Hand-over after the visit. The customer makes radio-control components (receivers, speed controllers, leads) and wants a digital micro servo for the control surfaces of small model aircraft. It goes into kits whose servo trays already exist. Volume is 200,000 a year.

**Fit**
- The tray has a cut-out of 16.6 x 8.6 mm, with a relief for the lead at one end, and two 1.7 mm screws 19.8 mm apart.
- At most 12 mm below the mounting face, and 10.5 mm above it to the tip of the output.
- At most 2.5 g without lead and plug.
- The output is the 24-tooth servo spline, 3.4 mm over the crests and 3.15 mm at the roots, so that arms on the market fit.
- One-, two- and four-armed output arms go in the bag. They take 0.7 mm pushrod wire at several radii between 5 and 8.5 mm.
- 100 mm lead with a three-way JR-pattern plug, 2.54 mm pitch.

**Performance**
- At 4.8 V: 23.5 mN m at stall, and 60° in 0.09 s unloaded.
- Steady work: 80 g on a 10 mm arm.
- Supply 3.5 to 5.5 V from the receiver.
- A pulse of 1520 ± 1000 µs gives ±90°. It may be only 3 V high at any supply.

**Use**
- Outdoors in dry weather, with dust but no water.
- Users push the arm on with about 10 N while the servo hangs in its tray.
- The customer's repair bench must be able to open it, change gears and close it again.
- Their line wants the electronics programmed and tested before they go into the case.

**Cost:** factory cost of €3 or less, packed.

They have board assembly, injection moulding, stamping, die cutting, ultrasonic welding, small presses and a tool room. Suppliers cover turned, hobbed, die-cast and metal-injection-moulded parts, motors, sensors, fasteners and cable sets.

# The design

The tray fixes the plan view, so I start there. A case of 16.3 x 8.2 mm drops into the cut-out with 0.15 and 0.2 mm a side. Everything else has to live inside that, at 2.5 g.

The loads are small but not trivial for parts this size. Steady work is 0.08 kg x 9.81 x 10 mm = 7.8 mN m, a third of stall. Stall torque rises with the supply, so I size the structure at 5.5 V and the performance at 4.8 V.

**Motor and ratio**

A 6 x 10 mm iron-core motor would weigh about 1.4 g. The rest of the servo needs about 1.6 g, so that motor breaks the mass limit. A 4 x 8 mm coreless motor weighs 0.5 g. With a 50 ohm winding and 30,000 rpm at 4.8 V it draws 96 mA at stall. Its constant is 4.8 V / 3,142 rad/s = 1.53 mN m/A, which gives 0.146 mN m after a little brush friction.

If a greased train passes 70%, the torque needs a ratio of at least 23.5 / (0.146 x 0.7) = 230. The speed allows at most 30,000 / 111 rpm = 270. I stay near the low end, because friction also costs speed. The teeth give 42/10 x 42/10 x 34/9 x 28/8 = 233.

**Four stages in 8.2 mm of width**

I stand the motor upright, with its shaft parallel to the gears' axes, so that all meshes are plain spurs. A lying motor would need a right-angle mesh. Output, gear pin and motor stand in one row at centres of 4 mm, so the first stage runs from motor to pin and the other three fold back and forth between pin and output.

Three stages would save a gear, but each would need about 6.1:1, say 8:49. At 4 mm centres that wheel has a tip radius near 3.6 mm, and with clearance and walls the case outgrows the cut-out. Its pinion, of 0.56 mm pitch radius, would also have almost no wall round a 0.7 mm pin. With four stages the largest wheel is 3.34 mm in radius. Adding 0.2 mm of room and 0.56 mm of relieved wall gives 4.1 mm, exactly half the case.

Face widths follow the load. At 5.5 V the output stalls at 27.3 mN m, so the last mesh carries 27.3 / 3.11 = 8.8 N. Over a face of 2.9 mm at module 0.22, with a form factor of about 0.4, that is 34 MPa at the root (30 MPa at 4.8 V), or 40 MPa with all the load on one tip. Moist PA6 yields at about 45 MPa. The third stage, 1.15 mm wide at module 0.18, comes out nearly the same. The first two have 0.6 mm faces. Warm nylon yields sooner and repeated stalls tire it, so the teeth's strength isn't shown yet. They must be stalled warm at 5.5 V; if they give, the controller has to cap the motor's drive at its 4.8 V level.

The gears hold about 185 mm³: 0.2 g in nylon, 1.6 g in brass. Brass breaks the mass limit, and hobbing works against the €3. All gears are therefore moulded PA6, and the three compound gears leave the mould with finished bores.

The price of small teeth is accuracy. The core pins must be tuned until the centres hold 0.02 mm on first shots. At general moulding tolerance I would expect many rough-running trains.

**Bearings, sensor and stops**

The output turns at about 110 rpm, so I use plain greased bearings; ball bearings would cost more and gain little here. A pushrod in the innermost hole pulls with 27.3 / 5.1 = 5.4 N, 3.5 mm above the middle of the hub. The hub sees some 8 N from that and up to about 7 N from the mesh. Over 3.42 x 1.05 mm that is 4 MPa.

A potentiometer is driven straight by the output, so play in the train does not enter the reading. A magnetic angle sensor would wear less, but the potentiometer is the cheaper part, and its 0.8 mm hardened shaft doubles as the second gear's axle and the output's lower bearing. The first and third gears run on a 0.7 mm hardened pin held in both deck and cover.

A 10 N push on the arm must not reach the wiper. The output rests on the second gear, and that rests on a ring of the middle case, at 2 MPa. The sensor's shaft stops 0.2 mm short of its socket's floor.

A lug on the output meets ribs under the roof at ±94°. At stall it bears 27.3 / 2.83 = 9.7 N on 0.85 x 0.35 mm, or 32 MPa. The controller limits travel to ±90°, so the stops are a backstop only.

**Shut against dust, open for repair**

Welding would be cheapest, but it rules out repair. The case is in three pieces: a middle case that carries motor, sensor and gear pin, a top cover with ears and tower, and a bottom cover. Stepped lips at both seams slow the dust, though the upper one is cut away for 4.4 mm a side beside the first wheel.

The obvious fixing is a screw in each corner. At the motor end there is room: two 1 x 8 mm screws go up from inside and enter the top cover by 2.3 mm. At the output end, the same 2.1 mm boss in the same corner position would run into the 3.34 mm wheel. There I press two 1 mm pegs into ribbed sockets, whose slimmer bosses leave the wheels about 0.2 mm. When the arm is pushed on, the pegs take 10 x 10.5 / 13.6 = 7.7 N, or 3.9 N each. I estimate that a peg still holds about 10 N after creep.

The bottom cover snaps on over the screw heads with six barbs, and a blade in the seam springs the long walls to free it. The barbs reach only 0.25 mm into their pockets, because deeper pockets would not strip off the mould's core.

At 200,000 a year, moulds for all three pieces are justified. ABS would be the usual resin, but this moulding shop fills it only from about 0.9 mm, and with such walls the case would be 8.9 mm wide. Black PA6 fills 0.6 mm. Parts draw along the output axis; only the bottom cover needs slides, one for the barbs on each long side.

**Board, lead and assembly**

The 10 x 6.5 mm board lies under the potentiometer and is notched round the motor. The pulse may be 3 V at a 5.5 V supply, so the controller needs an input with a fixed threshold near 2 V; one that switches at 0.8 of the supply would want 4.4 V. The lead is soldered in and potted with UV adhesive, which takes its pull. The notch in the bottom cover pinches it by a nominal 0.2 mm. No wire crosses a moving joint.

Sensor, motor and lead are soldered in a nest, where the board is programmed and tested. The group is then pressed into the middle case from below in one stroke. Pin, gears and top cover follow from above, then the two screws from below. After a run through full travel, the bottom cover snaps on. Repair goes in reverse: bottom cover, screws, top cover, and the gears lift off.

**Against the hand-over note**

- Tray: met. 16.3 x 8.2 mm, with 1.8 mm holes at 19.8 mm.
- Height: met. 10.4 mm below the mounting face (limit 12), 9.4 mm above (limit 10.5).
- Mass: met, at 2.1 g of the 2.5 g without lead and plug.
- Stall torque: 23.8 mN m worked, against 23.5. The margin is 1% and rests on the 70% and on the winding's 50 ohm, so to be tested; a shortfall calls for a winding of lower resistance.
- Speed: 0.078 s for 60° before friction, to be tested.
- Steady load: met on torque; life to be tested.
- Travel: ±90° inside stops at ±94°, met for room; that 1520 ± 1000 µs gives it is to be measured on programmed boards.
- Supply range and 3 V pulse: to be tested on the first boards, with the sense of rotation.
- Spline: met, 24 teeth, 3.4 mm over the crests and 3.15 mm at the roots. Lead and plug: met, 100 mm and three ways at 2.54 mm. Arms: met, with 0.8 mm holes at 5.1, 6.6 and 8.1 mm.
- 10 N push: to be tested, for the pegs' creep.
- Dust: lips, the upper one with gaps, but no seals, to be tested.
- Repair: met in layout; how often barbs and pegs survive opening is to be tested.
- Programming and test before casing: met.
- Cost: not costed, so the €3 stays open until parts, moulding and assembly are priced. Finished-moulded gears, plain bearings and the potentiometer serve it.

The weak spots are my own trades. There is no clutch, so a blocked surface loads the teeth fully until the controller cuts the torque to a third after a second. The gear centres need tuned moulds. The catches are shallow, and the top cover may show slight sinks over its screw bosses.

design.py (build123d, millimetres) builds the pieces and their assembly, and ends with product, the parts list, where each made piece names the folder of its shop programs. Its other words: bodies: what moves as one, the first standing still; joins: how the copies of a body hold; joints: a tree, each at 0 in the pose drawn; couples: gears, screws, belts and cables; cables: drawn only; order: each copy with the way it comes from, and how far; show: about six seconds of the product at work; beside: lies by the product; part_of: the larger machine; in_place: wound, tied or threaded where it sits; yearly: how many are made in a year; spec: the ratings, loads, sizes and flows of such a product; drives: what moves each axis; tools: tool points with their payload. Part 1 of 2:

FILE: design.py
"""Sub-micro digital servo: a coreless motor, four nylon spur stages, a potentiometer and a board in a three-piece case."""

from collections import namedtuple
from math import acos, asin, copysign, cos, degrees, pi, radians, sin, tan

from build123d import *


# Case. Heights count from the base; the lead leaves toward -x.
LENGTH, WIDTH, HEIGHT = 16.3, 8.2, 17.5
LOWER_SEAM, UPPER_SEAM, DECK, TOWER_TOP = 3.3, 10.4, 15, 17.4
CORNER, EDGE, SEAM_BREAK = 0.35, 0.2, 0.08
WALL, FRAME_WALL, RIB, DRAFT = 0.6, 0.65, 0.6, 0.5  # covers and middle case
LIP_H, UPPER_LIP, LIP_PLAY = 1.1, 0.65, 0.03  # under the top cover
REBATE, REBATE_H, REBATE_PLAY = 0.32, 0.5, 0.05  # at the lower seam
LEAD_IN, FINE_LEAD_IN, LEAD_ANGLE, ROOT_R = 0.3, 0.15, 30, 0.15
BEVEL_RUN, BEVEL_DROP, BASE_CHAMFER = 2.75, 1.85, 1.2
TOWER_R, LOBE_R, COLLAR_D = WIDTH / 2 - 0.02, 2.5, 4.1
WEB_H, WEB_FLARE, WEB_LEAN = 1.1, 0.1, 8  # the low web that blends the lobe into the tower
BOSS_D, BOSS_H, STUB_H = 1.8, 0.4, 0.2
EAR_T, EAR_EDGE, EAR_HOLE, EAR_PITCH = 0.8, 0.3, 1.8, 19.8
DIMPLE_D, DIMPLE_DEPTH, GATE_D = 1.4, 0.15, 0.8
LABEL_X, LABEL_L, LABEL_W, LABEL_T, LABEL_CORNER = 3.95, 2.6, 5.6, 0.05, 0.5

# The case opens for service. The top cover is screwed from inside at the motor end, and pressed on two pegs at the output end
CASE_SCREW, SCREW_INSET, SCREW_SEAT_Z, SCREW_SEAT_T, SCREW_HOLE = (1, 8), 1.7, 4.7, 0.9, 1.2
SCREW_BOSS_D, SCREW_PILOT, SCREW_PILOT_DEPTH = 2.1, 0.8, 2.9
PEG_D, PEG_H, PEG_INSET, PEG_PRESS, PEG_BOSS_D, PEG_SOCKET_DEPTH = 1, 2.2, 1, 0.04, 1.7, 3.4
SCREW_PLACES = [(LENGTH / 2 - SCREW_INSET, k * (WIDTH / 2 - SCREW_INSET)) for k in (1, -1)]
PEG_PLACES = [(PEG_INSET - LENGTH / 2, k * (WIDTH / 2 - PEG_INSET)) for k in (1, -1)]

# The bottom cover snaps on over the screws' heads. Its barbs spring the long walls of the middle case, as does a blade in the seam to open it
CORNER_POST_X, CATCHES_X = -5.9, (-4.3, -0.2, 2.4)
CATCH_Z, CATCH_BITE, CATCH_LAND, CATCH_BACK_ANGLE = 4.45, 0.24, 0.1, 65

# Shafts: output, gear pin and motor stand in one row.
CENTRES, OUTPUT_X = 4, -4.05
PIN_X, MOTOR_X = OUTPUT_X + CENTRES, OUTPUT_X + 2 * CENTRES
PIN_D, PIN_L, SHAFT_D = 0.7, 9, 0.8  # gear pin and the potentiometer's shaft
RUN, SLIP, RELIEF, END_PLAY, CLEAR = 0.02, 0.03, 0.05, 0.1, 0.2  # running, locating, bottoming and axial play; room round a wheel
PRESS, LIGHT_PRESS, MOTOR_PRESS = 0.02, 0.01, 0.04  # interference on the diameter
CRUSH, CRUSH_R, MOTOR_RIBS = 0.045, 0.12, 6  # crush ribs, which still grip when a hole comes out large

# Teeth: 10:42 twice, 9:34 and 8:28 give 233:1
# They are thinned for 0.02 of backlash, and keep tip lands of 0.4 module. Contact ratios are 1.35, 1.35, 1.30 and 1.22.
# Running play opens a mesh by 0.03 at most, and the core pins are tuned to 0.02 on first shots: at 0.05 the least ratio is 1.05.
# At stall the roots of the last two stages carry 27 to 30 MPa, and 35 if one tip took all the load.
Teeth = namedtuple("Teeth", "module count pressure_angle shift tip")
FINE_PINION, FINE_WHEEL = Teeth(0.15, 10, 20, 0.55, 0.96), Teeth(0.15, 42, 20, 0, 3.34)
THIRD_PINION, THIRD_WHEEL = Teeth(0.18, 9, 20, 0.55, 1.06), Teeth(0.18, 34, 20, 0.1, 3.3)
LAST_PINION, LAST_WHEEL = Teeth(0.22, 8, 25, 0.4, 1.15), Teeth(0.22, 28, 25, -0.3, 3.27)
FINE_RATIO, THIRD_RATIO, LAST_RATIO = FINE_WHEEL.count / FINE_PINION.count, THIRD_WHEEL.count / THIRD_PINION.count, LAST_WHEEL.count / LAST_PINION.count
TIP_CLEAR = 0.04

# Gear stack
FINE_FACE, THIRD_FACE, OUTPUT_FACE, PINION_H, KEEPER_D, KEEPER_GAP = 0.6, 1.15, 2.9, 1, 0.9, 0.4
FLOOR_Z, FIRST_Z, PINION_Z = 10.1, 10.25, 10.2  # the floor of the gear room is the top of the middle case's deck
SECOND_Z = FIRST_Z + FINE_FACE + CLEAR
THIRD_Z = SECOND_Z + FINE_FACE + CLEAR
OUTPUT_Z = THIRD_Z + THIRD_FACE + CLEAR
THRUST_Z = OUTPUT_Z + OUTPUT_FACE + CLEAR  # the faces in the top cover that keep both stacks down
ROOF_Z, GEAR_DECK_Z = TOWER_TOP - WALL, FLOOR_Z - WALL
PIN_Z = TOWER_TOP + BOSS_H - WALL - END_PLAY - PIN_L
SEAT_R, SEAT_GAP = (0.7, 1.7), 130  # the output stack's thrust seat, open toward the first wheel
WHEEL_GATES, WHEEL_GATE_R, WHEEL_GATE_D, WHEEL_DIMPLE_D, WHEEL_DIMPLE_DEPTH = 3, 2.3, 0.4, 0.9, 0.1

# Output: the 24-tooth servo spline
SPLINE_TEETH, SPLINE_D, SPLINE_ROOT, SPLINE_TOP, SPLINE_ROUND = 24, 3.4, 3.15, 19.8, 0.45
JOURNAL_D = SPLINE_D + 0.02  # it stands just over the crests
JOURNAL_BORE = JOURNAL_D + SLIP
PILOT_D, PILOT_DEPTH = 1.1, 3.4  # for the 1.4 horn screw
THRUST_D, POCKETS, POCKET_R, POCKET_D, POCKET_DEPTH = 4.5, 6, 1.7, 1, 2
TRAVEL, OVERTRAVEL, NEUTRAL_US, SWING_US = 90, 4, 1520, 1000
LUG_ANGLE, LUG_R, LUG_H, STOP_ANGLE = 24, (2.4, 3.25), 0.55, 24

# Coreless motor 0408 and its sleeve
# It stalls at 0.146 N mm; the greased train passes 70%, for 23.8 N mm at 4.8 V and 27.3 at 5.5 V.
MOTOR_D, MOTOR_L, MOTOR_SHAFT, MOTOR_FLAT, MOTOR_TERMINAL_Y = 4, 8, 0.6, 0.1, 1
MOTOR_VOLTS, MOTOR_OHMS, MOTOR_RPM = 4.8, 50, 30000
CAN_WALL, MAGNET_R, MAGNET_Z, CAP_Z, TERMINAL_D, TERMINAL_H = 0.2, 1.3, (-0.5, -6), -7.2, 0.5, 0.15
COIL_R, COIL_Z, COMMUTATOR_R, COMMUTATOR_Z, AIR_GAP = 1.7, -0.8, 0.45, -6.5, 0.1
MOTOR_Z, SLEEVE_Z, PINION_HOLE = FLOOR_Z, 7.4, 2.3
GATE_X, PIP_D = MOTOR_X + MOTOR_D / 2, 1.1

# Potentiometer
POT_W, POT_H, POT_BUSH, POT_SHAFT, POT_GRIP, POT_FLAT = 6, 2, 2.2, 1, 2.6, 0.15
POT_PIN_X, POT_LUG_X, POT_LUG_Y, POT_PIN_D, POT_PIN_OUT, POT_FOOT_D = -6.3, -1.6, 2.45, 0.35, 0.4, 0.8
POT_RIBS_X, POT_RIB_R, CROSS_WALL_Z = (-3.7, -1.6), 0.45, 7.6
WIPER_R, WIPER_Z, WIPER_H, TRACK_ANGLE = 2.4, -1.3, 0.6, 210

# Board and wires
BOARD_L, BOARD_W, BOARD_T, BOARD_X, BOARD_Z = 10, 6.5, 0.6, -2.3, 5.7
BOARD_CORNER, BOARD_NOTCH_R, POST_Y = 0.5, 2.3, 2.5
HOLE_PITCH, WIRE_HOLE = 1.27, 0.5
LEAD_HOLE_X, MOTOR_HOLE_X, MOTOR_HOLE_Y = -4.7, 1.5, 2.2
POT_HOLES = [(POT_PIN_X, k * HOLE_PITCH) for k in (1, 0, -1)]  # supply, wiper, ground
LUG_HOLES = [(POT_LUG_X, k * POT_LUG_Y) for k in (1, -1)]  # the potentiometer's two mounting lugs
LEAD_HOLES = [(LEAD_HOLE_X, k * HOLE_PITCH) for k in (1, 0, -1)]  # signal, supply, ground
MOTOR_HOLES = [(MOTOR_HOLE_X, k * MOTOR_HOLE_Y) for k in (1, -1)]
MOTOR_WIRE_D, MOTOR_WIRE_BEND = 0.35, 1.1
POTTING_W, POTTING_H = 1.8, 0.7

# Lead, 100 long, and its JR plug: three sockets at 2.54 for 0.64 square pins
WIRE_D, PINCH, NOTCH_DRAFT = 0.95, 0.2, 5  # the bottom cover and the middle case pinch the insulation
LEAD_Z = LOWER_SEAM - (WIRE_D - PINCH) / 2
LEAD_STRAIGHT, LEAD_FAN = 3, 10
LOOP_X, LOOP_R, PLUG_X, PLUG_Y = -28, 12, -11, 49
PLUG_L, PLUG_W, PLUG_T, PLUG_PITCH, PLUG_PIN = 14, 7.8, 2.6, 2.54, 0.64
PLUG_NOSE, PLUG_MOUTH, PLUG_KEY, WINDOW_L, WINDOW_STEP, TONGUE_L, TONGUE_SLIT = 0.8, 1, 0.4, 2.1, 0.3, 3, 0.25
SOCKET_W, SOCKET_H, SOCKET_L, SOCKET_PLAY, SOCKET_WALL, CONTACT_X = 1.8, 1.7, 5.5, 0.1, 0.2, 1.5
BARREL_W, BARREL_H, BARB_L, BARB_H = 1.4, 1.3, 0.8, 0.35
BARREL_Z = (BARREL_H - SOCKET_H) / 2

# Horns and screws, supplied loose
HORN_HUB_D, HORN_H, HORN_SOCKET, HORN_SCREW_HOLE = 4.8, 3.2, 2.1, 1.5
ARM_T, ARM_ROOT, ARM_TIP, ARM_HOLE, ARM_HOLES = 0.9, 3.4, 3, 0.8, (5.1, 6.6, 8.1)
ARM_BLEND = 0.6
MOUNTING_SCREW, HORN_SCREW = (1.7, 7), (1.4, 4)  # driven home, a mounting screw ends 0.8 above the lead
CROSS_AT, DOUBLE_AT, SINGLE_AT = (-26, 13), (-26, 25), (-30, 32)
SCREWS_X, SCREWS_Y, SCREWS_STEP = -16.5, 30, 4

ON_PLANE = (Align.CENTER, Align.CENTER, Align.MIN)


def polar(r, angle):
    return r * cos(radians(angle)), r * sin(radians(angle))


def involute_teeth(gear, mate):
    """A spur gear's outline, with a tooth on +x and round roots that clear the tips of its mate."""
    module, count, pressure_angle, shift, tip = gear
    pitch = module * count / 2
    base = pitch * cos(radians(pressure_angle))
    root = CENTRES - mate.tip - TIP_CLEAR
    fillet_top = root + 0.35 * module
    start = max(base, fillet_top)

    def half_tooth(r):
        def involute(radius):
            return tan(acos(base / radius)) - acos(base / radius)

        return degrees((pi / 2 + 2 * shift * tan(radians(pressure_angle))) / count + involute(pitch) - involute(r))

    radii = [start + (tip - start) * f for f in (0, 0.15, 0.4, 0.7, 1)]
    step, foot = 360 / count, half_tooth(start)
    with BuildLine() as tooth:
        for side in (-1, 1):
            Spline(*[polar(r, side * half_tooth(r)) for r in radii])
            if fillet_top < base:
                Line(polar(fillet_top, side * foot), polar(base, side * foot))
        CenterArc((0, 0), tip, -half_tooth(tip), 2 * half_tooth(tip))
        ThreePointArc(polar(fillet_top, foot), polar(root, step / 2), polar(fillet_top, step - foot))
    with BuildSketch() as teeth:
        make_face([edge.rotate(Axis.Z, k * step) for k in range(count) for edge in tooth.edges()])
    return teeth.sketch


def spline_teeth(press=0.0):
    """The outline of the output spline, with round crests and roots, or with a press that of a horn's socket."""
    step = 360 / SPLINE_TEETH
    tip, root = (SPLINE_D - press) / 2, (SPLINE_ROOT - press) / 2
    middle = (tip + root) / 2
    with BuildLine() as tooth:
        ThreePointArc(polar(middle, -step / 4), polar(tip, 0), polar(middle, step / 4))
        ThreePointArc(polar(middle, step / 4), polar(root, step / 2), polar(middle, 3 * step / 4))
    with BuildSketch() as teeth:
        make_face([edge.rotate(Axis.Z, k * step) for k in range(SPLINE_TEETH) for edge in tooth.edges()])
    return teeth.sketch


def sector(inner, outer, start, angle):
    with BuildSketch() as ring:
        with BuildLine():
            inside, outside = CenterArc((0, 0), inner, start, angle), CenterArc((0, 0), outer, start, angle)
            Line(inside @ 0, outside @ 0)
            Line(inside @ 1, outside @ 1)
        make_face()
    return ring.sketch


def tight_hole(d, flat=0.0, press=PRESS, ribs=3):
    """A hole with crush ribs for a shaft of d, which may have a flat toward +x."""
    with BuildSketch() as hole:
        Circle((d - press) / 2)
        with PolarLocations(d / 2 - CRUSH + CRUSH_R, ribs):
            Circle(CRUSH_R, mode=Mode.SUBTRACT)
        with Locations((d / 2 - flat, 0)):
            Rectangle(d, d, align=(Align.MIN, Align.CENTER), mode=Mode.SUBTRACT)
    return hole.sketch


def lead_in(d, depth=LEAD_IN):
    """Chamfers the mouth of a hole of d that runs along +z from the present location, and the ends of its crush ribs."""
    slope = tan(radians(LEAD_ANGLE))
    Cone(d / 2 + depth * slope, d / 2 - 2 * CRUSH, depth + 2 * CRUSH / slope, align=ON_PLANE, mode=Mode.SUBTRACT)


def gate_dimple(d, depth, stub):
    """A gate's stub, sunk in a dimple of the underside at the present location."""
    Cone(d / 2, d / 2 - depth, depth, align=ON_PLANE, mode=Mode.SUBTRACT)
    Cylinder(stub / 2, depth, align=ON_PLANE)


def catch(width, land, lift=0.0):
    """A barb on the +y side, or the pocket that it springs into: a lead-in above, a steep back below. Its heights count from the base."""
    crest, reach = WIDTH / 2 - FRAME_WALL + CATCH_BITE, CATCH_BITE + 2 * SLIP
    heel = CATCH_Z + lift
    back = heel + reach / tan(radians(CATCH_BACK_ANGLE))
    with BuildPart() as wedge:
        with BuildSketch(Plane.YZ):
            Polygon((crest - reach, heel), (crest, back), (crest, back + land), (crest - reach, back + land + reach / tan(radians(LEAD_ANGLE))), align=None)
        extrude(amount=width / 2, both=True)
    return wedge.part


def case_outline(inset=0.0):
    with BuildSketch() as outline:
        RectangleRounded(LENGTH - 2 * inset, WIDTH - 2 * inset, CORNER - inset / 6)
    return outline.sketch


def corner_bosses(places, d, inset):
    """Bosses of d, each joined fully to both walls of its corner, up to inset from the outside."""
    with BuildSketch() as bosses:
        with Locations(*[(x + copysign(d / 2, x), y + copysign(d / 2, y)) for x, y in places]):
            RectangleRounded(2 * d, 2 * d, d / 2)
        add(case_outline(inset), mode=Mode.INTERSECT)
    return bosses.sketch


def lead_notch():
    """The lead's way through the end wall of the bottom cover, as a section across x."""
    low, high, half = LOWER_SEAM - WIRE_D + PINCH, LOWER_SEAM + REBATE_H + 0.1, 1.5 * WIRE_D
    flare = (high - low) * tan(radians(NOTCH_DRAFT))
    with BuildSketch(Plane.YZ.offset(-LENGTH / 2 + 2 * WALL)) as notch:
        Polygon((-half, low), (half, low), (half + flare, high), (-half - flare, high), align=None)
    return notch.sketch


def make_top_cover():
    """The gear cover with tower, lobe and ears. Its origin is the middle of the upper seam."""

    def level(z):
        return Plane.XY.offset(z - UPPER_SEAM)

    bevel = Plane((LENGTH / 2 - BEVEL_RUN, 0, DECK - UPPER_SEAM), z_dir=(BEVEL_DROP, 0, BEVEL_RUN))
    with BuildPart() as ears:
        with BuildSketch():
            SlotCenterToCenter(LENGTH, WIDTH)
        extrude(amount=EAR_T, taper=DRAFT)
        fillet(ears.edges().group_by(Axis.Z)[-1], EAR_EDGE)
        with GridLocations(EAR_PITCH, 0, 2, 1):
            Hole(EAR_HOLE / 2, 2 * EAR_T)
        with BuildSketch(Plane.XZ):  # blends at the roots
            with Locations((0, EAR_T)):
                Rectangle(LENGTH + 2 * (EDGE - SLIP), 2 * EDGE)
            with Locations((0, EAR_T + EDGE)), GridLocations(LENGTH + 2 * (EDGE - SLIP), 0, 2, 1):
                Circle(EDGE, mode=Mode.SUBTRACT)
        extrude(amount=WIDTH / 2 - CORNER - EAR_EDGE / 2, both=True)
    with BuildPart() as web:
        large, small = TOWER_R - EDGE, LOBE_R + WEB_FLARE
        side = 90 - degrees(asin((large - small) / CENTRES))
        with BuildSketch(level(DECK)):
            with BuildLine():
                rear, front = CenterArc((OUTPUT_X, 0), large, side, 360 - 2 * side), CenterArc((PIN_X, 0), small, -side, 2 * side)
                Line(rear @ 0, front @ 1)
                Line(rear @ 1, front @ 0)
            make_face()
        extrude(amount=WEB_H, dir=(0, 0, 1), taper=WEB_LEAN)
        fillet(web.edges().group_by(Axis.Z)[-1], EDGE)
    with BuildPart() as tower:
        for x, r, foot in ((OUTPUT_X, TOWER_R, UPPER_SEAM), (PIN_X, LOBE_R, DECK - WALL)):
            with BuildSketch(level(foot)), Locations((x, 0)):
                Circle(r)
            extrude(amount=TOWER_TOP - foot, taper=DRAFT)
        fillet(tower.faces().sort_by(Axis.Z)[-1].edges(), EDGE)
        for x, d, h in ((OUTPUT_X, COLLAR_D, HEIGHT - TOWER_TOP), (PIN_X, BOSS_D, BOSS_H)):
            with BuildSketch(level(TOWER_TOP)), Locations((x, 0)):
                Circle(d / 2)
            extrude(amount=h, taper=2)
            foot, *_, rim = tower.edges(Select.LAST).filter_by(GeomType.CIRCLE).sort_by(Axis.Z)
            fillet([foot, rim] if h > 2 * ROOT_R else rim, min(0.8 * h, ROOT_R))
        with Locations(level(TOWER_TOP + BOSS_H) * Pos(PIN_X, 0)):
            Cone(GATE_D / 2 + STUB_H / 2, GATE_D / 2, STUB_H, align=ON_PLANE)  # the gate's stub
    with BuildPart() as room:
        extrude(case_outline(WALL), DECK - WALL - UPPER_SEAM, taper=DRAFT)
        split(bisect_by=bevel.offset(-WALL), keep=Keep.BOTTOM)
        fillet([e for e in room.edges() if e.bounding_box().min.Z > EAR_T], 0.1)
        for x, r, foot in ((OUTPUT_X, TOWER_R, UPPER_SEAM), (PIN_X, LOBE_R, DECK - 2 * WALL)):
            with BuildSketch(Plane.XZ) as half:
                bottom, top = foot - UPPER_SEAM, ROOF_Z - UPPER_SEAM
                narrowing = (top - bottom) * tan(radians(DRAFT))
                Polygon((x, bottom), (x + r - WALL, bottom), (x + r - WALL - narrowing, top), (x, top), align=None)
                fillet(half.vertices().group_by(Axis.Y)[-1].sort_by(Axis.X)[-1], ROOT_R)
            revolve(axis=Axis((x, 0, 0), (0, 0, 1)))
        # The walls are relieved beside the three large wheels
        for x, top in ((OUTPUT_X, THIRD_Z), (PIN_X, OUTPUT_Z)):
            with BuildSketch(), Locations((x, 0)):
                Circle(FINE_WHEEL.tip + CLEAR)
            extrude(amount=top - UPPER_SEAM, taper=DRAFT)
        # The chamfered mouth leads the lip in
        extrude(case_outline(WALL - FINE_LEAD_IN), 2 * FINE_LEAD_IN, taper=LEAD_ANGLE)
    with BuildPart() as bosses:
        for places, d in ((SCREW_PLACES, SCREW_BOSS_D), (PEG_PLACES, PEG_BOSS_D)):
            extrude(corner_bosses(places, d, WALL / 2), DECK - WALL / 2 - UPPER_SEAM, dir=(0, 0, 1), taper=-DRAFT)
        split(bisect_by=bevel.offset(-WALL / 2), keep=Keep.BOTTOM)
    with BuildPart() as cover:
        extrude(case_outline(), DECK - UPPER_SEAM, taper=DRAFT)
        split(bisect_by=bevel, keep=Keep.BOTTOM)
        fillet([e for e in cover.edges() if e.bounding_box().min.Z > EAR_T], EDGE)
        add([ears.part, tower.part, web.part])
        add(room.part, mode=Mode.SUBTRACT)
        # Under the roof: a hub for the output's journal, two ribs that stop its lug, and a boss for the gear pin
        stop = 180 - TRAVEL - OVERTRAVEL - LUG_ANGLE / 2
        with BuildSketch(level(THRUST_Z)):
            with Locations((OUTPUT_X, 0)):
                Circle(THRUST_D / 2)
                for start in (stop - STOP_ANGLE, -stop):
                    add(sector(JOURNAL_BORE / 2 + CLEAR, TOWER_R - WALL / 2, start, STOP_ANGLE))
            with Locations((PIN_X, 0)):
                Circle(BOSS_D / 2)
        extrude(amount=ROOF_Z - THRUST_Z, dir=(0, 0, 1))
        with Locations(level(THRUST_Z) * Pos(OUTPUT_X, 0)):
            Cylinder(JOURNAL_BORE / 2, HEIGHT - THRUST_Z, align=ON_PLANE, mode=Mode.SUBTRACT)
            lead_in(JOURNAL_BORE, FINE_LEAD_IN)
        socket = level(THRUST_Z) * Pos(PIN_X, 0)
        extrude(socket * tight_hole(PIN_D, press=LIGHT_PRESS), PIN_Z + PIN_L + END_PLAY - THRUST_Z, mode=Mode.SUBTRACT)
        with Locations(socket):
            lead_in(PIN_D)
        # A post keeps the pinion on the motor's shaft, and stays clear of the stub of its gate
        keeper_z = PINION_Z + PINION_H + KEEPER_GAP
        with BuildSketch(level(keeper_z)), Locations((MOTOR_X, 0)):
            Circle(KEEPER_D / 2)
        extrude(amount=DECK - WALL - keeper_z, taper=-DRAFT)
        # Corner bosses, with pilot holes for the case screws and ribbed sockets for the pegs
        add(bosses.part)
        with Locations(*SCREW_PLACES):
            Cylinder(SCREW_PILOT / 2, SCREW_PILOT_DEPTH, align=ON_PLANE, mode=Mode.SUBTRACT)
            lead_in(SCREW_PILOT, FINE_LEAD_IN)
        for at in PEG_PLACES:
            extrude(Pos(at) * tight_hole(PEG_D, press=PEG_PRESS), PEG_SOCKET_DEPTH, mode=Mode.SUBTRACT)
        with Locations(*PEG_PLACES):
            lead_in(PEG_D, FINE_LEAD_IN)
    return cover.part


def make_middle_case():
    """The frame, which carries motor, potentiometer and gear pin. Its origin is the middle of the lower seam."""

    def level(z):
        return Plane.XY.offset(z - LOWER_SEAM)

    sleeve_r, wheel_r, rim = MOTOR_D / 2 + WALL, FINE_WHEEL.tip + CLEAR, WALL + UPPER_LIP
    lip_gap = 2 * ((wheel_r**2 - (WIDTH / 2 - rim) ** 2) ** 0.5 + END_PLAY)  # over which a wheel crosses the lip
    lip_top, lip_inset = UPPER_SEAM + LIP_H, WALL + LIP_PLAY
    cross_wall_x = OUTPUT_X + POT_W / 2 + END_PLAY + RIB / 2
    with BuildPart() as room:
        extrude(case_outline(FRAME_WALL), GEAR_DECK_Z - LOWER_SEAM, taper=DRAFT)
        fillet(room.edges().group_by(Axis.Z)[-1], ROOT_R)
    with BuildPart() as well:  # the floor of the gear room
        with BuildSketch(level(lip_top)):
            RectangleRounded(LENGTH - 2 * rim, WIDTH - 2 * rim, WALL)
        extrude(amount=FLOOR_Z - lip_top, taper=DRAFT)
        fillet(well.edges().group_by(Axis.Z)[0], ROOT_R)
    with BuildPart() as case:
        extrude(case_outline(), UPPER_SEAM - LOWER_SEAM, taper=DRAFT)
        chamfer(case.edges().group_by(Axis.Z)[-1], SEAM_BREAK)
        # Lip for the top cover, open beside the first wheel and low under the second
        extrude(level(UPPER_SEAM) * case_outline(lip_inset), LIP_H - LEAD_IN, taper=DRAFT)
        extrude(case.faces().sort_by(Axis.Z)[-1], LEAD_IN, taper=LEAD_ANGLE)
        add(well.part, mode=Mode.SUBTRACT)
        with Locations(level(UPPER_SEAM) * Pos(PIN_X, 0)):
            Box(lip_gap, WIDTH, LIP_H, align=ON_PLANE, mode=Mode.SUBTRACT)
        with Locations(level(SECOND_Z - CLEAR) * Pos(OUTPUT_X, 0)), PolarLocations(0, 2, 0, 180):
            Box(lip_gap, WIDTH, LIP_H, align=ON_PLANE, mode=Mode.SUBTRACT)
        # Cap over the motor with the gate's pip, cut back for the first wheel; boss under that wheel
        with Locations(level(FLOOR_Z) * Pos(MOTOR_X, 0)):
            Cylinder(sleeve_r, WALL, align=ON_PLANE)
        with Locations(level(FLOOR_Z) * Pos(GATE_X, 0)):
            Cylinder(PIP_D / 2, UPPER_SEAM + PEG_H - FLOOR_Z, align=ON_PLANE)
        with Locations(level(FLOOR_Z) * Pos(PIN_X, 0)):
            Cylinder(wheel_r, WALL, align=ON_PLANE, mode=Mode.SUBTRACT)
            Cylinder(PIN_D / 2 + WALL, FIRST_Z - FLOOR_Z, align=ON_PLANE)
        # The corners are level with the seam, for the top cover's bosses; two of them carry the pegs
        for places, d in ((SCREW_PLACES, SCREW_BOSS_D), (PEG_PLACES, PEG_BOSS_D)):
            extrude(level(UPPER_SEAM) * corner_bosses(places, d + CLEAR, WALL / 2), LIP_H, dir=(0, 0, 1), mode=Mode.SUBTRACT)
        with Locations(level(UPPER_SEAM)), Locations(*PEG_PLACES):
            Cylinder(PEG_D / 2, PEG_H, align=ON_PLANE)
        chamfer(case.edges(Select.LAST).group_by(Axis.Z)[-1], FINE_LEAD_IN)
        # A push on the output passes through the second gear into this seat, and not into the potentiometer
        with BuildSketch(level(FLOOR_Z)), Locations((OUTPUT_X, 0)):
            add(sector(*SEAT_R, SEAT_GAP / 2, 360 - SEAT_GAP))
        extrude(amount=SECOND_Z - FLOOR_Z, dir=(0, 0, 1))
        # Room, and the rebate for the bottom cover, which is left full over the lead
        add(room.part, mode=Mode.SUBTRACT)
        extrude(case_outline(REBATE), REBATE_H + RELIEF, taper=DRAFT, mode=Mode.SUBTRACT)
        with Locations((-LENGTH / 2 + (REBATE / 2 + WALL) / 2, 0)):
            Box(WALL - REBATE / 2, 3 * WIRE_D, REBATE_H + RELIEF, align=ON_PLANE)
        # Pockets for the bottom cover's barbs, shallow enough to strip off the core
        with Locations(*[level(0) * Pos(x, 0) for x in CATCHES_X]), PolarLocations(0, 2):
            add(catch(RIB + 2 * END_PLAY, CATCH_LAND + CLEAR), mode=Mode.SUBTRACT)
        # Columns for the case screws, cored from above for an even wall; the heads lie just inside the lower seam
        extrude(level(SCREW_SEAT_Z) * corner_bosses(SCREW_PLACES, SCREW_BOSS_D, WALL / 2), UPPER_SEAM - SCREW_SEAT_Z, dir=(0, 0, 1), taper=-DRAFT)
        with Locations(level(SCREW_SEAT_Z)), Locations(*SCREW_PLACES):
            Cylinder(SCREW_HOLE / 2, SCREW_SEAT_T, align=ON_PLANE, mode=Mode.SUBTRACT)
        hollows = level(UPPER_SEAM) * corner_bosses(SCREW_PLACES, SCREW_HOLE + END_PLAY, FRAME_WALL)
        extrude(hollows, UPPER_SEAM - SCREW_SEAT_Z - SCREW_SEAT_T, dir=(0, 0, -1), taper=DRAFT, mode=Mode.SUBTRACT)
        # Motor sleeve, tied to three walls
        with BuildSketch(level(SLEEVE_Z)), Locations((MOTOR_X, 0)):
            Circle(sleeve_r)
        extrude(amount=GEAR_DECK_Z - SLEEVE_Z, taper=-DRAFT)
        with BuildSketch(level(SLEEVE_Z)), Locations((MOTOR_X, 0)):
            Rectangle(RIB, WIDTH - WALL)
            Rectangle(LENGTH / 2 - WALL / 2 - MOTOR_X, RIB, align=(Align.MIN, Align.CENTER))
        extrude(amount=GEAR_DECK_Z - SLEEVE_Z)
        # Cross wall with the boss of the gear pin
        with BuildSketch(level(CROSS_WALL_Z)):
            with Locations((cross_wall_x, 0)):
                Rectangle(RIB, WIDTH - WALL)
            with Locations((PIN_X, 0)):
                Circle(PIN_X - cross_wall_x + RIB / 2 - RELIEF)
        extrude(amount=GEAR_DECK_Z - CROSS_WALL_Z)
        # Four ribs grip the potentiometer's flanks, so that it can neither turn nor drop
        with Locations(*[level(CROSS_WALL_Z) * Pos(x, 0) for x in POT_RIBS_X]), GridLocations(0, POT_W + 2 * (POT_RIB_R - CRUSH), 1, 2):
            Cone(POT_RIB_R - FINE_LEAD_IN, POT_RIB_R, LEAD_IN, align=ON_PLANE)
            with Locations((0, 0, LEAD_IN)):
                Cylinder(POT_RIB_R, GEAR_DECK_Z - CROSS_WALL_Z - LEAD_IN, align=ON_PLANE)
        # Seats, each with a lead-in
        motor_seat, bush_seat = level(SLEEVE_Z) * Pos(MOTOR_X, 0), level(GEAR_DECK_Z) * Pos(OUTPUT_X, 0)
        pin_seat = level(FIRST_Z) * Pos(PIN_X, 0) * Rot(X=180)
        for seat, d, press, ribs, depth, chamfered in (
            (motor_seat, MOTOR_D, MOTOR_PRESS, MOTOR_RIBS, MOTOR_Z - SLEEVE_Z, LEAD_IN),
            (bush_seat, POT_BUSH, PRESS, 3, WALL, FINE_LEAD_IN),
            (pin_seat, PIN_D, PRESS, 3, FIRST_Z - PIN_Z, LEAD_IN),
        ):
            extrude(seat * tight_hole(d, press=press, ribs=ribs), depth, mode=Mode.SUBTRACT)
            with Locations(seat):
                lead_in(d, chamfered)
        with Locations(level(MOTOR_Z) * Pos(MOTOR_X, 0)):
            Cylinder(PINION_HOLE / 2, WALL, align=ON_PLANE, mode=Mode.SUBTRACT)
    return case.part


def make_bottom_cover():
    """The base, with a chamfer and a notch at the lead's end. Its origin is the middle of the base."""
    seam = Plane.XY.offset(LOWER_SEAM)
    slant = Plane((-LENGTH / 2 + BASE_CHAMFER, 0, 0), z_dir=(1, 0, 1))
    lip_top, flank = LOWER_SEAM + REBATE_H, WIDTH / 2 - FRAME_WALL - SLIP
    with BuildPart() as room:
        extrude(seam.offset(REBATE_H) * case_outline(FRAME_WALL), WALL - lip_top, taper=DRAFT)
        split(bisect_by=slant.offset(WALL), keep=Keep.TOP)
        fillet([e for e in room.edges() if e.bounding_box().max.Z < LOWER_SEAM], ROOT_R)
    with BuildPart() as posts:
        # Posts lead the cover in and carry its barbs; those under the board back up board and potentiometer
        top = BOARD_Z - END_PLAY
        lean, foot = (top - WALL / 2) * tan(radians(DRAFT)), WIDTH / 2 - WALL / 2 - CLEAR
        for x in (CORNER_POST_X, *CATCHES_X):
            with BuildSketch(Plane.YZ.offset(x)):
                Polygon((POST_Y - lean, WALL / 2), (foot, WALL / 2), (foot, lip_top), (flank, lip_top), (flank - SLIP, top - LEAD_IN),
                        (flank - LEAD_IN, top), (POST_Y, top), align=None)
            extrude(amount=RIB / 2, both=True)
        with Locations(*[(x, 0) for x in CATCHES_X]):
            add(catch(RIB, CATCH_LAND, RELIEF))
        mirror(about=Plane.XZ)
    with BuildPart() as cover:
        extrude(seam * case_outline(), -LOWER_SEAM, taper=DRAFT)
        split(bisect_by=slant, keep=Keep.TOP)
        fillet([e for e in cover.edges() if e.bounding_box().max.Z < LOWER_SEAM / 2], EDGE)
        chamfer(cover.edges().group_by(Axis.Z)[-1], SEAM_BREAK)
        extrude(seam * case_outline(REBATE + REBATE_PLAY), REBATE_H, taper=DRAFT)  # dust lip
        chamfer(cover.edges().group_by(Axis.Z)[-1], SEAM_BREAK)
        add(room.part, mode=Mode.SUBTRACT)
        add(posts.part)
        extrude(lead_notch(), -3 * WALL, dir=(1, 0, 0), mode=Mode.SUBTRACT)
        # The gate's stub stands in a dimple, with a pad behind it
        with Locations((0, 0, WALL)):
            Cone(DIMPLE_D, DIMPLE_D / 2, DIMPLE_DEPTH, align=ON_PLANE)
        gate_dimple(DIMPLE_D, DIMPLE_DEPTH, GATE_D)
        # A post keeps the motor in its sleeve
        with BuildSketch(Plane.XY.offset(WALL)), Locations((MOTOR_X, 0)):
            Circle(KEEPER_D / 2)
        extrude(amount=MOTOR_Z - MOTOR_L - CLEAR - WALL, taper=DRAFT)
    return cover.part


def make_output_gear():
    """The last wheel with its stop lug, thrust collar, journal and spline. Its origin is the middle of its underside."""
    collar_top, journal_top, top = THRUST_Z - END_PLAY - OUTPUT_Z, HEIGHT - OUTPUT_Z, SPLINE_TOP - OUTPUT_Z
    with BuildPart() as crown:
        Cylinder(JOURNAL_D / 2, top, align=ON_PLANE)
        fillet(crown.edges().sort_by(Axis.Z)[-1], SPLINE_ROUND)
    with BuildPart() as gear:
        extrude(spline_teeth(), top)
        add(crown.part, mode=Mode.INTERSECT)
        split(bisect_by=Plane.XY.offset(journal_top), keep=Keep.TOP)
        Cylinder(JOURNAL_D / 2, journal_top, align=ON_PLANE)
        Cylinder(THRUST_D / 2, collar_top, align=ON_PLANE)
        extrude(involute_teeth(LAST_WHEEL, LAST_PINION), OUTPUT_FACE)
        extrude(sector(*LUG_R, 180 - LUG_ANGLE / 2, LUG_ANGLE), OUTPUT_FACE + LUG_H, dir=(0, 0, 1))
        with Locations((0, 0, top)):
            CounterSinkHole(PILOT_D / 2, PILOT_D / 2 + FINE_LEAD_IN, PILOT_DEPTH, 90)
        with BuildSketch(), PolarLocations(POCKET_R, POCKETS, 180 / POCKETS):  # cored for an even wall
            Circle(POCKET_D / 2)
        extrude(amount=POCKET_DEPTH, taper=DRAFT, mode=Mode.SUBTRACT)
        # The potentiometer's shaft is keyed by its flat from the mouth on, and stays clear of the floor
        extrude(tight_hole(SHAFT_D, POT_FLAT, LIGHT_PRESS), POT_GRIP + CLEAR, mode=Mode.SUBTRACT)
        with Locations((-POT_FLAT / 2, 0)):
            lead_in(SHAFT_D - POT_FLAT / 2)
    return gear.part


def wheel_and_pinion(wheel, face, pinion, height, shaft):
    """A wheel with a pinion on top, which runs free on its shaft. The bore is moulded, and the gates lie in dimples of the web."""
    with BuildPart() as gear:
        extrude(wheel, face)
        extrude(Plane.XY.offset(face) * pinion, height - face)
        Cylinder((shaft + RUN) / 2, height, align=ON_PLANE, mode=Mode.SUBTRACT)
        lead_in(shaft + RUN, FINE_LEAD_IN)
        with PolarLocations(WHEEL_GATE_R, WHEEL_GATES):
            gate_dimple(WHEEL_DIMPLE_D, WHEEL_DIMPLE_DEPTH, WHEEL_GATE_D)
    return gear.part


def make_compound_gear():
    """The first gear, on the pin; the third gear rests on it"""
    wheel, pinion = involute_teeth(FINE_WHEEL, FINE_PINION), involute_teeth(FINE_PINION, FINE_WHEEL)
    return wheel_and_pinion(wheel, FINE_FACE, pinion, THIRD_Z - FIRST_Z, PIN_D)


def make_second_gear():
    """On the potentiometer's shaft; the output gear rests on it"""
    wheel, pinion = involute_teeth(FINE_WHEEL, FINE_PINION), involute_teeth(THIRD_PINION, THIRD_WHEEL)
    return wheel_and_pinion(wheel, FINE_FACE, Rot(Z=180 / THIRD_PINION.count) * pinion, OUTPUT_Z - SECOND_Z, SHAFT_D)


def make_third_gear():
    """Its long pinion reaches up into the lobe"""
    wheel, pinion = involute_teeth(THIRD_WHEEL, THIRD_PINION), involute_teeth(LAST_PINION, LAST_WHEEL)
    return wheel_and_pinion(wheel, THIRD_FACE, Rot(Z=180 / LAST_PINION.count) * pinion, THRUST_Z - END_PLAY - THIRD_Z, PIN_D)


def make_motor_pinion():
    """Pressed on the flat of the motor's shaft"""
    with BuildPart() as pinion:
        extrude(involute_teeth(FINE_PINION, FINE_WHEEL), PINION_H)
        extrude(tight_hole(MOTOR_SHAFT, MOTOR_FLAT), PINION_H, mode=Mode.SUBTRACT)
        lead_in(MOTOR_SHAFT, FINE_LEAD_IN / 2)
    return pinion.part


def make_gear_pin():
    """Hardened and ground"""
    with BuildPart() as pin:
        Cylinder(PIN_D / 2, PIN_L, align=ON_PLANE)
        chamfer(pin.edges().filter_by(GeomType.CIRCLE), FINE_LEAD_IN)
    return pin.part


def make_motor_stator():
    """Can, inner magnet and brush cap. Its origin is the middle of the front face"""
    r, bore = MOTOR_D / 2, (MOTOR_SHAFT + RUN) / 2
    can, (front, back) = r - CAN_WALL, MAGNET_Z
    with BuildPart() as stator:
        with BuildSketch(Plane.XZ):
            Polygon((bore, 0), (bore, back), (MAGNET_R, back), (MAGNET_R, front), (can, front), (can, CAP_Z), (0, CAP_Z),
                    (0, -MOTOR_L), (r, -MOTOR_L), (r, -FINE_LEAD_IN), (r - FINE_LEAD_IN, 0), align=None)
        revolve(axis=Axis.Z)
        with BuildSketch(Plane.XY.offset(-MOTOR_L)), GridLocations(0, 2 * MOTOR_TERMINAL_Y, 1, 2):
            Circle(TERMINAL_D / 2)
        extrude(amount=-TERMINAL_H)
    return stator.part


def make_motor_rotor():
    """Shaft, commutator and the hollow winding"""
    r, top, foot = MOTOR_SHAFT / 2, PINION_Z + PINION_H - MOTOR_Z, CAP_Z + RELIEF
    inside, floor = MAGNET_R + AIR_GAP, MAGNET_Z[1] - AIR_GAP
    with BuildPart() as rotor:
        with BuildSketch(Plane.XZ):
            Polygon((0, top), (0, foot), (COMMUTATOR_R, foot), (COMMUTATOR_R, COMMUTATOR_Z), (COIL_R, COMMUTATOR_Z), (COIL_R, COIL_Z),
                    (inside, COIL_Z), (inside, floor), (r, floor), (r, top), align=None)
        revolve(axis=Axis.Z)
        chamfer(rotor.edges().group_by(Axis.Z)[-1].filter_by(GeomType.CIRCLE), MOTOR_SHAFT / 10)
        with Locations((r - MOTOR_FLAT, 0, top)):
            Box(MOTOR_SHAFT, MOTOR_SHAFT, PINION_H, align=(Align.MIN, Align.CENTER, Align.MAX), mode=Mode.SUBTRACT)
    return rotor.part


def make_potentiometer_body():
    """Round at one end and square at the other, with a bush, three pins and two lugs, each on a foot. Its origin is under the bush"""
    bush_h, stand = WALL - RELIEF, GEAR_DECK_Z - POT_H - BOARD_Z - BOARD_T
    with BuildPart() as body:
        with BuildSketch():
            Circle(POT_W / 2)
            Rectangle(POT_W / 2, POT_W, align=(Align.MIN, Align.CENTER))
        extrude(amount=-POT_H)
        Cylinder(POT_BUSH / 2, bush_h, align=ON_PLANE)
        for d, length in ((POT_FOOT_D, stand), (POT_PIN_D, stand + BOARD_T + POT_PIN_OUT)):
            with BuildSketch(Plane.XY.offset(-POT_H)), Locations(*[(x - OUTPUT_X, y) for x, y in POT_HOLES + LUG_HOLES]):
                Circle(d / 2)
            extrude(amount=-length)
        # The shaft may lift further than the output can, and stands on its own foot, so that the wiper takes no thrust
        with Locations((0, 0, WIPER_Z - CLEAR - RUN)):
            Cylinder(WIPER_R + AIR_GAP, WIPER_H + 2 * CLEAR, align=ON_PLANE, mode=Mode.SUBTRACT)
            Cylinder((POT_SHAFT + RUN) / 2, POT_H + bush_h, align=ON_PLANE, mode=Mode.SUBTRACT)
    return body.part


def make_potentiometer_shaft():
    """Wiper disc and hardened shaft, with a flat for the output"""
    top, foot = OUTPUT_Z + POT_GRIP - GEAR_DECK_Z, WIPER_Z - CLEAR
    with BuildPart() as shaft:
        with Locations((0, 0, WIPER_Z)):
            Cylinder(WIPER_R, WIPER_H, align=ON_PLANE)
        with Locations((0, 0, foot)):
            Cylinder(POT_SHAFT / 2, SECOND_Z - CLEAR - GEAR_DECK_Z - foot, align=ON_PLANE)
        Cylinder(SHAFT_D / 2, top, align=ON_PLANE)
        with Locations((SHAFT_D / 2 - POT_FLAT, 0, top)):
            Box(SHAFT_D, SHAFT_D, POT_GRIP, align=(Align.MIN, Align.CENTER, Align.MAX), mode=Mode.SUBTRACT)
        chamfer(shaft.edges().group_by(Axis.Z)[-1], SHAFT_D / 10)
    return shaft.part


def make_control_board():
    """The bare board, with a notch round the motor"""
    with BuildPart() as board:
        with BuildSketch():
            RectangleRounded(BOARD_L, BOARD_W, BOARD_CORNER)
            with Locations((MOTOR_X - BOARD_X, 0)):
                Circle(BOARD_NOTCH_R, mode=Mode.SUBTRACT)
            with Locations(*[(x - BOARD_X, y) for x, y in POT_HOLES + LUG_HOLES + LEAD_HOLES + MOTOR_HOLES]):
                Circle(WIRE_HOLE / 2, mode=Mode.SUBTRACT)
        extrude(amount=BOARD_T)
    return board.part


def make_lead_potting():
    """A bead of adhesive that bonds the lead's insulation to the board. Its origin is on the board, at the middle wire"""
    with BuildPart() as bead:
        with BuildSketch():
            SlotCenterToCenter(2 * HOLE_PITCH, POTTING_W, rotation=90)
        extrude(amount=-POTTING_H)
        fillet(bead.edges().group_by(Axis.Z)[0], POTTING_H / 2)
        with GridLocations(0, HOLE_PITCH, 1, 3):
            Hole(WIRE_D / 2, POTTING_H)
    return bead.part


def make_label():
    with BuildPart() as label:
        with BuildSketch():
            RectangleRounded(LABEL_L, LABEL_W, LABEL_CORNER)
        extrude(amount=LABEL_T)
    return label.part

def make_plug_housing():
    """JR pattern, with a window and a latch tongue over each contact. Its origin is the middle of the wire end."""
    latch_x = PLUG_L - PLUG_NOSE - SOCKET_L - RELIEF
    cell_w, cell_h = SOCKET_W + SOCKET_PLAY, SOCKET_H + SOCKET_PLAY
    from_end = (Align.MIN, Align.CENTER, Align.CENTER)
    with BuildPart() as housing:
        Box(PLUG_L, PLUG_W, PLUG_T, align=from_end)
        chamfer(housing.edges().filter_by(Axis.X).group_by(Axis.Z)[-1], PLUG_KEY)
        with Locations((latch_x + WINDOW_L / 2, 0, PLUG_T / 2)):
            Box(WINDOW_L, 2 * PLUG_PITCH, 2 * WINDOW_STEP, mode=Mode.SUBTRACT)
        with GridLocations(0, PLUG_PITCH, 1, 3):
            Box(PLUG_L - PLUG_NOSE, cell_w, cell_h, align=from_end, mode=Mode.SUBTRACT)
            Box(PLUG_L, PLUG_MOUTH, PLUG_MOUTH, align=from_end, mode=Mode.SUBTRACT)
            with Locations((latch_x + WINDOW_L / 2, 0)):
                Box(WINDOW_L, cell_w, PLUG_T, align=ON_PLANE, mode=Mode.SUBTRACT)
            with Locations((latch_x - TONGUE_L / 2, 0)), GridLocations(0, cell_w - TONGUE_SLIT, 1, 2):
                Box(TONGUE_L, TONGUE_SLIT, PLUG_T, align=ON_PLANE, mode=Mode.SUBTRACT)
            with Locations((latch_x - BARB_L / 2, 0, cell_h / 2)):
                Box(BARB_L, cell_w - 2 * TONGUE_SLIT, 2 * BARB_H)  # barb
    return housing.part


def make_socket_contact():
    """Crimp barrel and box. Its origin is the middle of the wire end."""
    box_x = PLUG_L - PLUG_NOSE - SOCKET_L - CONTACT_X
    with BuildPart() as contact:
        with BuildSketch(Plane.YZ), Locations((0, BARREL_Z)):
            RectangleRounded(BARREL_W, BARREL_H, 2 * SOCKET_WALL)
        extrude(amount=box_x)
        with BuildSketch(Plane.YZ.offset(box_x)):
            RectangleRounded(SOCKET_W, SOCKET_H, SOCKET_WALL)
        extrude(amount=SOCKET_L)
        with BuildSketch(Plane.YZ.offset(box_x + SOCKET_WALL)):
            Rectangle(SOCKET_W - 2 * SOCKET_WALL, PLUG_PIN)
        extrude(amount=SOCKET_L, mode=Mode.SUBTRACT)
    return contact.part


def horn(arms):
    """A horn, socket up. Its origin is the middle of its flat face."""
    with BuildSketch() as arm:
        with BuildLine():
            end = ARM_HOLES[-1]
            Polyline((end, ARM_TIP / 2), (0, ARM_ROOT / 2), (0, -ARM_ROOT / 2), (end, -ARM_TIP / 2))
            ThreePointArc((end, -ARM_TIP / 2), (end + ARM_TIP / 2, 0), (end, ARM_TIP / 2))
        make_face()
        with Locations(*[(r, 0) for r in ARM_HOLES]):
            Circle(ARM_HOLE / 2, mode=Mode.SUBTRACT)
    with BuildPart() as lever:
        with BuildSketch() as plate:
            with PolarLocations(0, arms):
                add(arm.sketch)
            if arms < 4:
                Circle(HORN_HUB_D / 2)
            fillet([v for v in plate.vertices() if abs(v.Y) > ARM_TIP / 2 and Vector(v).length < HORN_HUB_D / 2 + ARM_BLEND], ARM_BLEND)
        extrude(amount=ARM_T, dir=(0, 0, 1))
        with BuildSketch(Plane.XY.offset(ARM_T)):
            Circle(HORN_HUB_D / 2)
        extrude(amount=HORN_H - ARM_T, taper=DRAFT)
        fillet(lever.edges().sort_by(Axis.Z)[-1], EDGE)
        # The socket is a little tight, so that the horn pushes on with a finger and stays
        extrude(Plane.XY.offset(HORN_H) * spline_teeth(PRESS), -HORN_SOCKET, dir=(0, 0, 1), mode=Mode.SUBTRACT)
        with Locations(Pos(Z=HORN_H) * Rot(X=180)):
            lead_in(SPLINE_ROOT, LEAD_IN)
        Hole(HORN_SCREW_HOLE / 2, HORN_H)
    return lever.part


def make_single_horn():
    return horn(1)


def make_double_horn():
    return horn(2)


def make_cross_horn():
    return horn(4)


def screw_head(d):
    """Diameter and height of a pan head."""
    return 1.9 * d, 0.83 * d


def tapping_screw(d, length):
    """A pointed screw with a flanged pan head and a cross recess."""
    head_d, head_h = screw_head(d)
    with BuildPart() as screw:
        Cylinder(0.8 * d, head_h, align=ON_PLANE)
        fillet(screw.edges().sort_by(Axis.Z)[-1], head_h / 2)
        Cylinder(head_d / 2, head_h / 4, align=ON_PLANE)
        with BuildSketch(Plane.XZ):
            Polygon((0, 0), (0, -length), (0.15, -length), (d / 2, 0.8 * d - length), (d / 2, 0), align=None)
        revolve(axis=Axis.Z)
        for plane in (Plane.XZ, Plane.YZ):
            with BuildSketch(plane):
                Polygon((-0.55 * d, head_h), (-0.15 * d, 0.3 * head_h), (0.15 * d, 0.3 * head_h), (0.55 * d, head_h), align=None)
            extrude(amount=0.12 * d, both=True, mode=Mode.SUBTRACT)
    return screw.part


def make_mounting_screw():
    return tapping_screw(*MOUNTING_SCREW)


def make_horn_screw():
    return tapping_screw(*HORN_SCREW)


def make_case_screw():
    """A tapping screw for plastics"""
    return tapping_screw(*CASE_SCREW)


def lying(screw, x, y):
    """A screw on the floor, on the rim of its head and the root of its point."""
    d, length = screw
    head_r = screw_head(d)[0] / 2
    lean = degrees((head_r - d / 2) / (length - 0.8 * d))
    return Location((x, y, head_r * cos(radians(lean))), (90 - lean, 0, 0))


def lead_wire(k, colour):
    """One wire of the ribbon (k = 1, 0, -1), from its hole in the board through the notch and round a loop to its contact."""
    y, floor = k * WIRE_D, WIRE_D / 2
    way = [
        ((LEAD_HOLE_X, k * HOLE_PITCH, BOARD_Z), (0, 0, -1)),
        ((-LENGTH / 2 + WALL, y, LEAD_Z), (-1, 0, 0)),
        ((-LENGTH / 2 - LEAD_STRAIGHT, y, LEAD_Z), (-1, 0, 0)),
        ((LOOP_X, y, floor), (-1, 0, 0)),
        ((LOOP_X - LOOP_R + y, LOOP_R, floor), (0, 1, 0)),
        ((LOOP_X - LOOP_R + y, PLUG_Y - LOOP_R, floor), (0, 1, 0)),
        ((LOOP_X, PLUG_Y - y, floor), (1, 0, 0)),
        ((PLUG_X - LEAD_FAN, PLUG_Y - y, floor), (1, 0, 0)),
        ((PLUG_X, PLUG_Y - k * PLUG_PITCH, PLUG_T / 2 + BARREL_Z), (1, 0, 0)),
        ((PLUG_X + CONTACT_X, PLUG_Y - k * PLUG_PITCH, PLUG_T / 2 + BARREL_Z), (1, 0, 0)),
    ]
    return {"d": WIRE_D, "finish": f"{colour} plastic", "through": [["case", at, heading] for at, heading in way]}


def motor_wire(k, colour):
    """One motor lead (k = 1, -1), in a loop from its terminal up to its hole in the board."""
    start, end = Vector(MOTOR_X, k * MOTOR_TERMINAL_Y), Vector(MOTOR_HOLE_X, k * MOTOR_HOLE_Y)
    z, across = MOTOR_Z - MOTOR_L - TERMINAL_H, (end - start).normalized()
    low = (start + across * MOTOR_WIRE_BEND, end - across * MOTOR_WIRE_BEND)
    way = [
        ((start.X, start.Y, z), (0, 0, -1)),
        *[((at.X, at.Y, z - MOTOR_WIRE_BEND), tuple(across)) for at in low],
        ((end.X, end.Y, z), (0, 0, 1)),
        ((end.X, end.Y, BOARD_Z), (0, 0, 1)),
    ]
    return {"d": MOTOR_WIRE_D, "finish": f"{colour} plastic", "through": [["case", at, heading] for at, heading in way]}


# Half a pinion tooth brings the first gear into mesh; the rotor and its pinion roll with it.
FIRST_TURN = 180 / FINE_PINION.count
ROTOR_TURN = FIRST_TURN * (1 - FINE_RATIO)

if __name__ == "__main__":
    contact, case_screw, mounting_screw = make_socket_contact(), make_case_screw(), make_mounting_screw()
    assembly = Compound(children=[
        Location((0, 0, LOWER_SEAM)) * make_middle_case(),  # Middle case-1
        Location((0, 0, UPPER_SEAM)) * make_top_cover(),  # Top cover-1
        Location((0, 0, 0)) * make_bottom_cover(),  # Bottom cover-1
        *[Location((x, y, SCREW_SEAT_Z), (180, 0, 0)) * case_screw for x, y in SCREW_PLACES],  # Case screw
        Location((LABEL_X, 0, DECK)) * make_label(),  # Label-1
        Location((MOTOR_X, 0, MOTOR_Z)) * make_motor_stator(),  # Motor stator-1
        Location((MOTOR_X, 0, MOTOR_Z), (0, 0, ROTOR_TURN)) * make_motor_rotor(),  # Motor rotor-1
        Location((MOTOR_X, 0, PINION_Z), (0, 0, ROTOR_TURN)) * make_motor_pinion(),  # Motor pinion-1
        Location((PIN_X, 0, PIN_Z)) * make_gear_pin(),  # Gear pin-1
        Location((PIN_X, 0, FIRST_Z), (0, 0, FIRST_TURN)) * make_compound_gear(),  # Compound gear-1
        Location((OUTPUT_X, 0, SECOND_Z)) * make_second_gear(),  # Second gear-1
        Location((PIN_X, 0, THIRD_Z)) * make_third_gear(),  # Third gear-1
        Location((OUTPUT_X, 0, OUTPUT_Z)) * make_output_gear(),  # Output gear-1
        Location((OUTPUT_X, 0, GEAR_DECK_Z)) * make_potentiometer_body(),  # Potentiometer body-1
        Location((OUTPUT_X, 0, GEAR_DECK_Z)) * make_potentiometer_shaft(),  # Potentiometer shaft-1
        Location((BOARD_X, 0, BOARD_Z)) * make_control_board(),  # Control board-1
        Location((LEAD_HOLE_X, 0, BOARD_Z)) * make_lead_potting(),  # Lead potting-1
        Location((PLUG_X, PLUG_Y, PLUG_T / 2)) * make_plug_housing(),  # Plug housing-1
        *[Location((PLUG_X + CONTACT_X, PLUG_Y + k * PLUG_PITCH, PLUG_T / 2)) * contact for k in (-1, 0, 1)],  # Socket contact
        Location((*CROSS_AT, 0), (0, 0, 45)) * make_cross_horn(),  # Cross horn-1
        Location((*DOUBLE_AT, 0)) * make_double_horn(),  # Double horn-1
        Location((*SINGLE_AT, 0)) * make_single_horn(),  # Single horn-1
        *[lying(MOUNTING_SCREW, SCREWS_X + k * SCREWS_STEP, SCREWS_Y) * mounting_screw for k in (1, 2)],  # Mounting screw
        lying(HORN_SCREW, SCREWS_X, SCREWS_Y) * make_horn_screw(),  # Horn screw-1
    ])

MOTOR = f"coreless DC motor {MOTOR_D} x {MOTOR_L} mm, {MOTOR_VOLTS} V {MOTOR_OHMS} ohm {MOTOR_RPM} rpm, clockwise with red on plus, flatted shaft"
POTENTIOMETER = f"rotary potentiometer 5 kohm linear, {TRACK_ANGLE} degrees, hardened stainless shaft"
PLUG = "JR servo plug on a 100 mm lead, 5 V supply and signal, 3 sockets at 2.54 mm, 3 A"
CONTACTS = [f"Socket contact-{n}" for n in (1, 2, 3)]
KIT = ["Cross horn-1", "Double horn-1", "Single horn-1", "Mounting screw-1", "Mounting screw-2", "Horn screw-1"]
UP, DOWN = [0, 0, 1], [0, 0, -1]
CASE = {"material": "PA6", "finish": "black plastic"}  # black nylon, because ABS will not fill walls of 0.6 here
NYLON = {"material": "PA6", "finish": "white plastic"}

product = {
    "name": "Digital micro servo",
    "yearly": 200000,
    "pieces": {
        "Middle case": {"folder": "middle_case", **CASE},
        "Top cover": {"folder": "top_cover", **CASE},
        "Bottom cover": {"folder": "bottom_cover", **CASE},
        "Label": {"folder": "label", "material": "PET", "finish": "black plastic"},
        "Motor pinion": {"folder": "motor_pinion", **NYLON},
        "Compound gear": {"folder": "compound_gear", **NYLON},
        "Second gear": {"folder": "second_gear", **NYLON},
        "Third gear": {"folder": "third_gear", **NYLON},
        "Output gear": {"folder": "output_gear", **NYLON},
        "Cross horn": {"folder": "cross_horn", **NYLON},
        "Double horn": {"folder": "double_horn", **NYLON},
        "Single horn": {"folder": "single_horn", **NYLON},
        "Control board": {"folder": "control_board", "material": "FR4", "finish": "green plastic"},
        "Lead potting": {"bought": "UV-curing acrylic adhesive, one bead", "material": "acrylic", "finish": "amber plastic", "grams": 0.004},
        "Gear pin": {"bought": f"hardened and ground pin {PIN_D} x {PIN_L}", "material": "stainless steel 420", "finish": "steel", "grams": 0.03},
        "Motor stator": {"bought": MOTOR, "material": "steel", "finish": "nickel", "grams": 0.42},
        "Motor rotor": {"bought": MOTOR, "material": "copper", "finish": "copper", "grams": 0.08},
        "Potentiometer body": {"bought": POTENTIOMETER, "material": "PBT-GF30", "finish": "black plastic", "grams": 0.2},
        "Potentiometer shaft": {"bought": POTENTIOMETER, "material": "stainless steel 420", "finish": "steel", "grams": 0.1},
        "Plug housing": {"bought": PLUG, "material": "PBT-GF30", "finish": "black plastic", "grams": 0.22},
        "Socket contact": {"bought": PLUG, "material": "phosphor bronze", "finish": "gold", "grams": 0.07},
        "Case screw": {"bought": "TAPPING {}x{}".format(*CASE_SCREW), "material": "steel", "finish": "nickel"},
        "Mounting screw": {"bought": "TAPPING {}x{}".format(*MOUNTING_SCREW), "material": "steel", "finish": "nickel"},
        "Horn screw": {"bought": "TAPPING {}x{}".format(*HORN_SCREW), "material": "steel", "finish": "nickel"},
    },
    "bodies": {
        "case": ["Middle case-1"],
        "output": ["Output gear-1", "Potentiometer shaft-1"],
        "third gear": ["Third gear-1"],
        "second gear": ["Second gear-1"],
        "first gear": ["Compound gear-1"],
        "rotor": ["Motor rotor-1", "Motor pinion-1"],
    },
    "joins": [
        ["Motor stator-1", "Middle case-1", "press"],
        ["Potentiometer body-1", "Middle case-1", "press"],
        ["Gear pin-1", "Middle case-1", "press"],
        ["Gear pin-1", "Top cover-1", "press"],
        ["Motor pinion-1", "Motor rotor-1", "press"],
        ["Output gear-1", "Potentiometer shaft-1", "press"],
        ["Control board-1", "Potentiometer body-1", "solder"],
        ["Lead potting-1", "Control board-1", "glue"],
        ["Top cover-1", "Middle case-1", "press"],  # on the two pegs; the case screws clamp this seam
        ["Bottom cover-1", "Middle case-1", "snap"],
        ["Label-1", "Top cover-1", "glue"],  # self-adhesive film
    ],
    "joints": [
        # The range is the controller's; the lug meets its stops OVERTRAVEL beyond it.
        {"name": "output", "type": "hinge", "on": "case", "moves": "output", "at": [OUTPUT_X, 0, ROOF_Z], "axis": UP, "range": [-TRAVEL, TRAVEL]},
        {"name": "third gear", "type": "hinge", "on": "case", "moves": "third gear", "at": [PIN_X, 0, (THIRD_Z + THRUST_Z) / 2], "axis": UP},
        # The second gear runs on the potentiometer's shaft, not on the case itself
        {"name": "second gear", "type": "hinge", "on": "case", "moves": "second gear", "at": [OUTPUT_X, 0, (SECOND_Z + OUTPUT_Z) / 2], "axis": UP},
        {"name": "first gear", "type": "hinge", "on": "case", "moves": "first gear", "at": [PIN_X, 0, (FIRST_Z + THIRD_Z) / 2], "axis": UP},
        {"name": "rotor", "type": "hinge", "on": "case", "moves": "rotor", "at": [MOTOR_X, 0, MOTOR_Z - MOTOR_L / 2], "axis": UP},
    ],
    "couples": [
        {"follows": "third gear", "drive": "output", "ratio": -LAST_RATIO, "between": ["Third gear-1", "Output gear-1"]},
        {"follows": "second gear", "drive": "third gear", "ratio": -THIRD_RATIO, "between": ["Second gear-1", "Third gear-1"]},
        {"follows": "first gear", "drive": "second gear", "ratio": -FINE_RATIO, "between": ["Compound gear-1", "Second gear-1"]},
        {"follows": "rotor", "drive": "first gear", "ratio": -FINE_RATIO, "between": ["Motor pinion-1", "Compound gear-1"]},
    ],
    # At 4.8 V: stall 0.24 kgf cm, a third of that in steady work, 60 degrees in 0.09 s
    "drives": [{"joint": "output", "by": ["Motor stator-1", "Motor rotor-1"], "rated": 0.008, "peak": 0.0235, "speed": 667, "brake": False}],
    "tools": [{"on": "Output gear-1", "at": [OUTPUT_X, 0, SPLINE_TOP], "payload_kg": 0.08}],
    # Supply: one rail of 3.5 to 5.5 V from the receiver, 0.11 A stalled, on the red and black wires to J1.
    # Controller U1 and the potentiometer take 3 mA from it through the filter R2, C2.
    # Command: a pulse of 520 to 2520 us and 3 to 5 V on the white wire, through R1 to U1.
    # Motor: driven by the bridge chip U2 (1.8 A, with its own dead time) through two wires, blue on J2.1 and red on J2.2.
    # Sensor: the potentiometer's three pins stand in the board; U1 reads the wiper.
    # Sense: with J2.1 positive, motor and output turn anticlockwise, seen from the spline, and the wiper's voltage rises.
    # There is no brake and no stop button: pulling the plug cuts the drive. After a second of stall U1 falls back to a third of the torque.
    "cables": [lead_wire(1, "white"), lead_wire(0, "red"), lead_wire(-1, "black"), motor_wire(1, "blue"), motor_wire(-1, "red")],
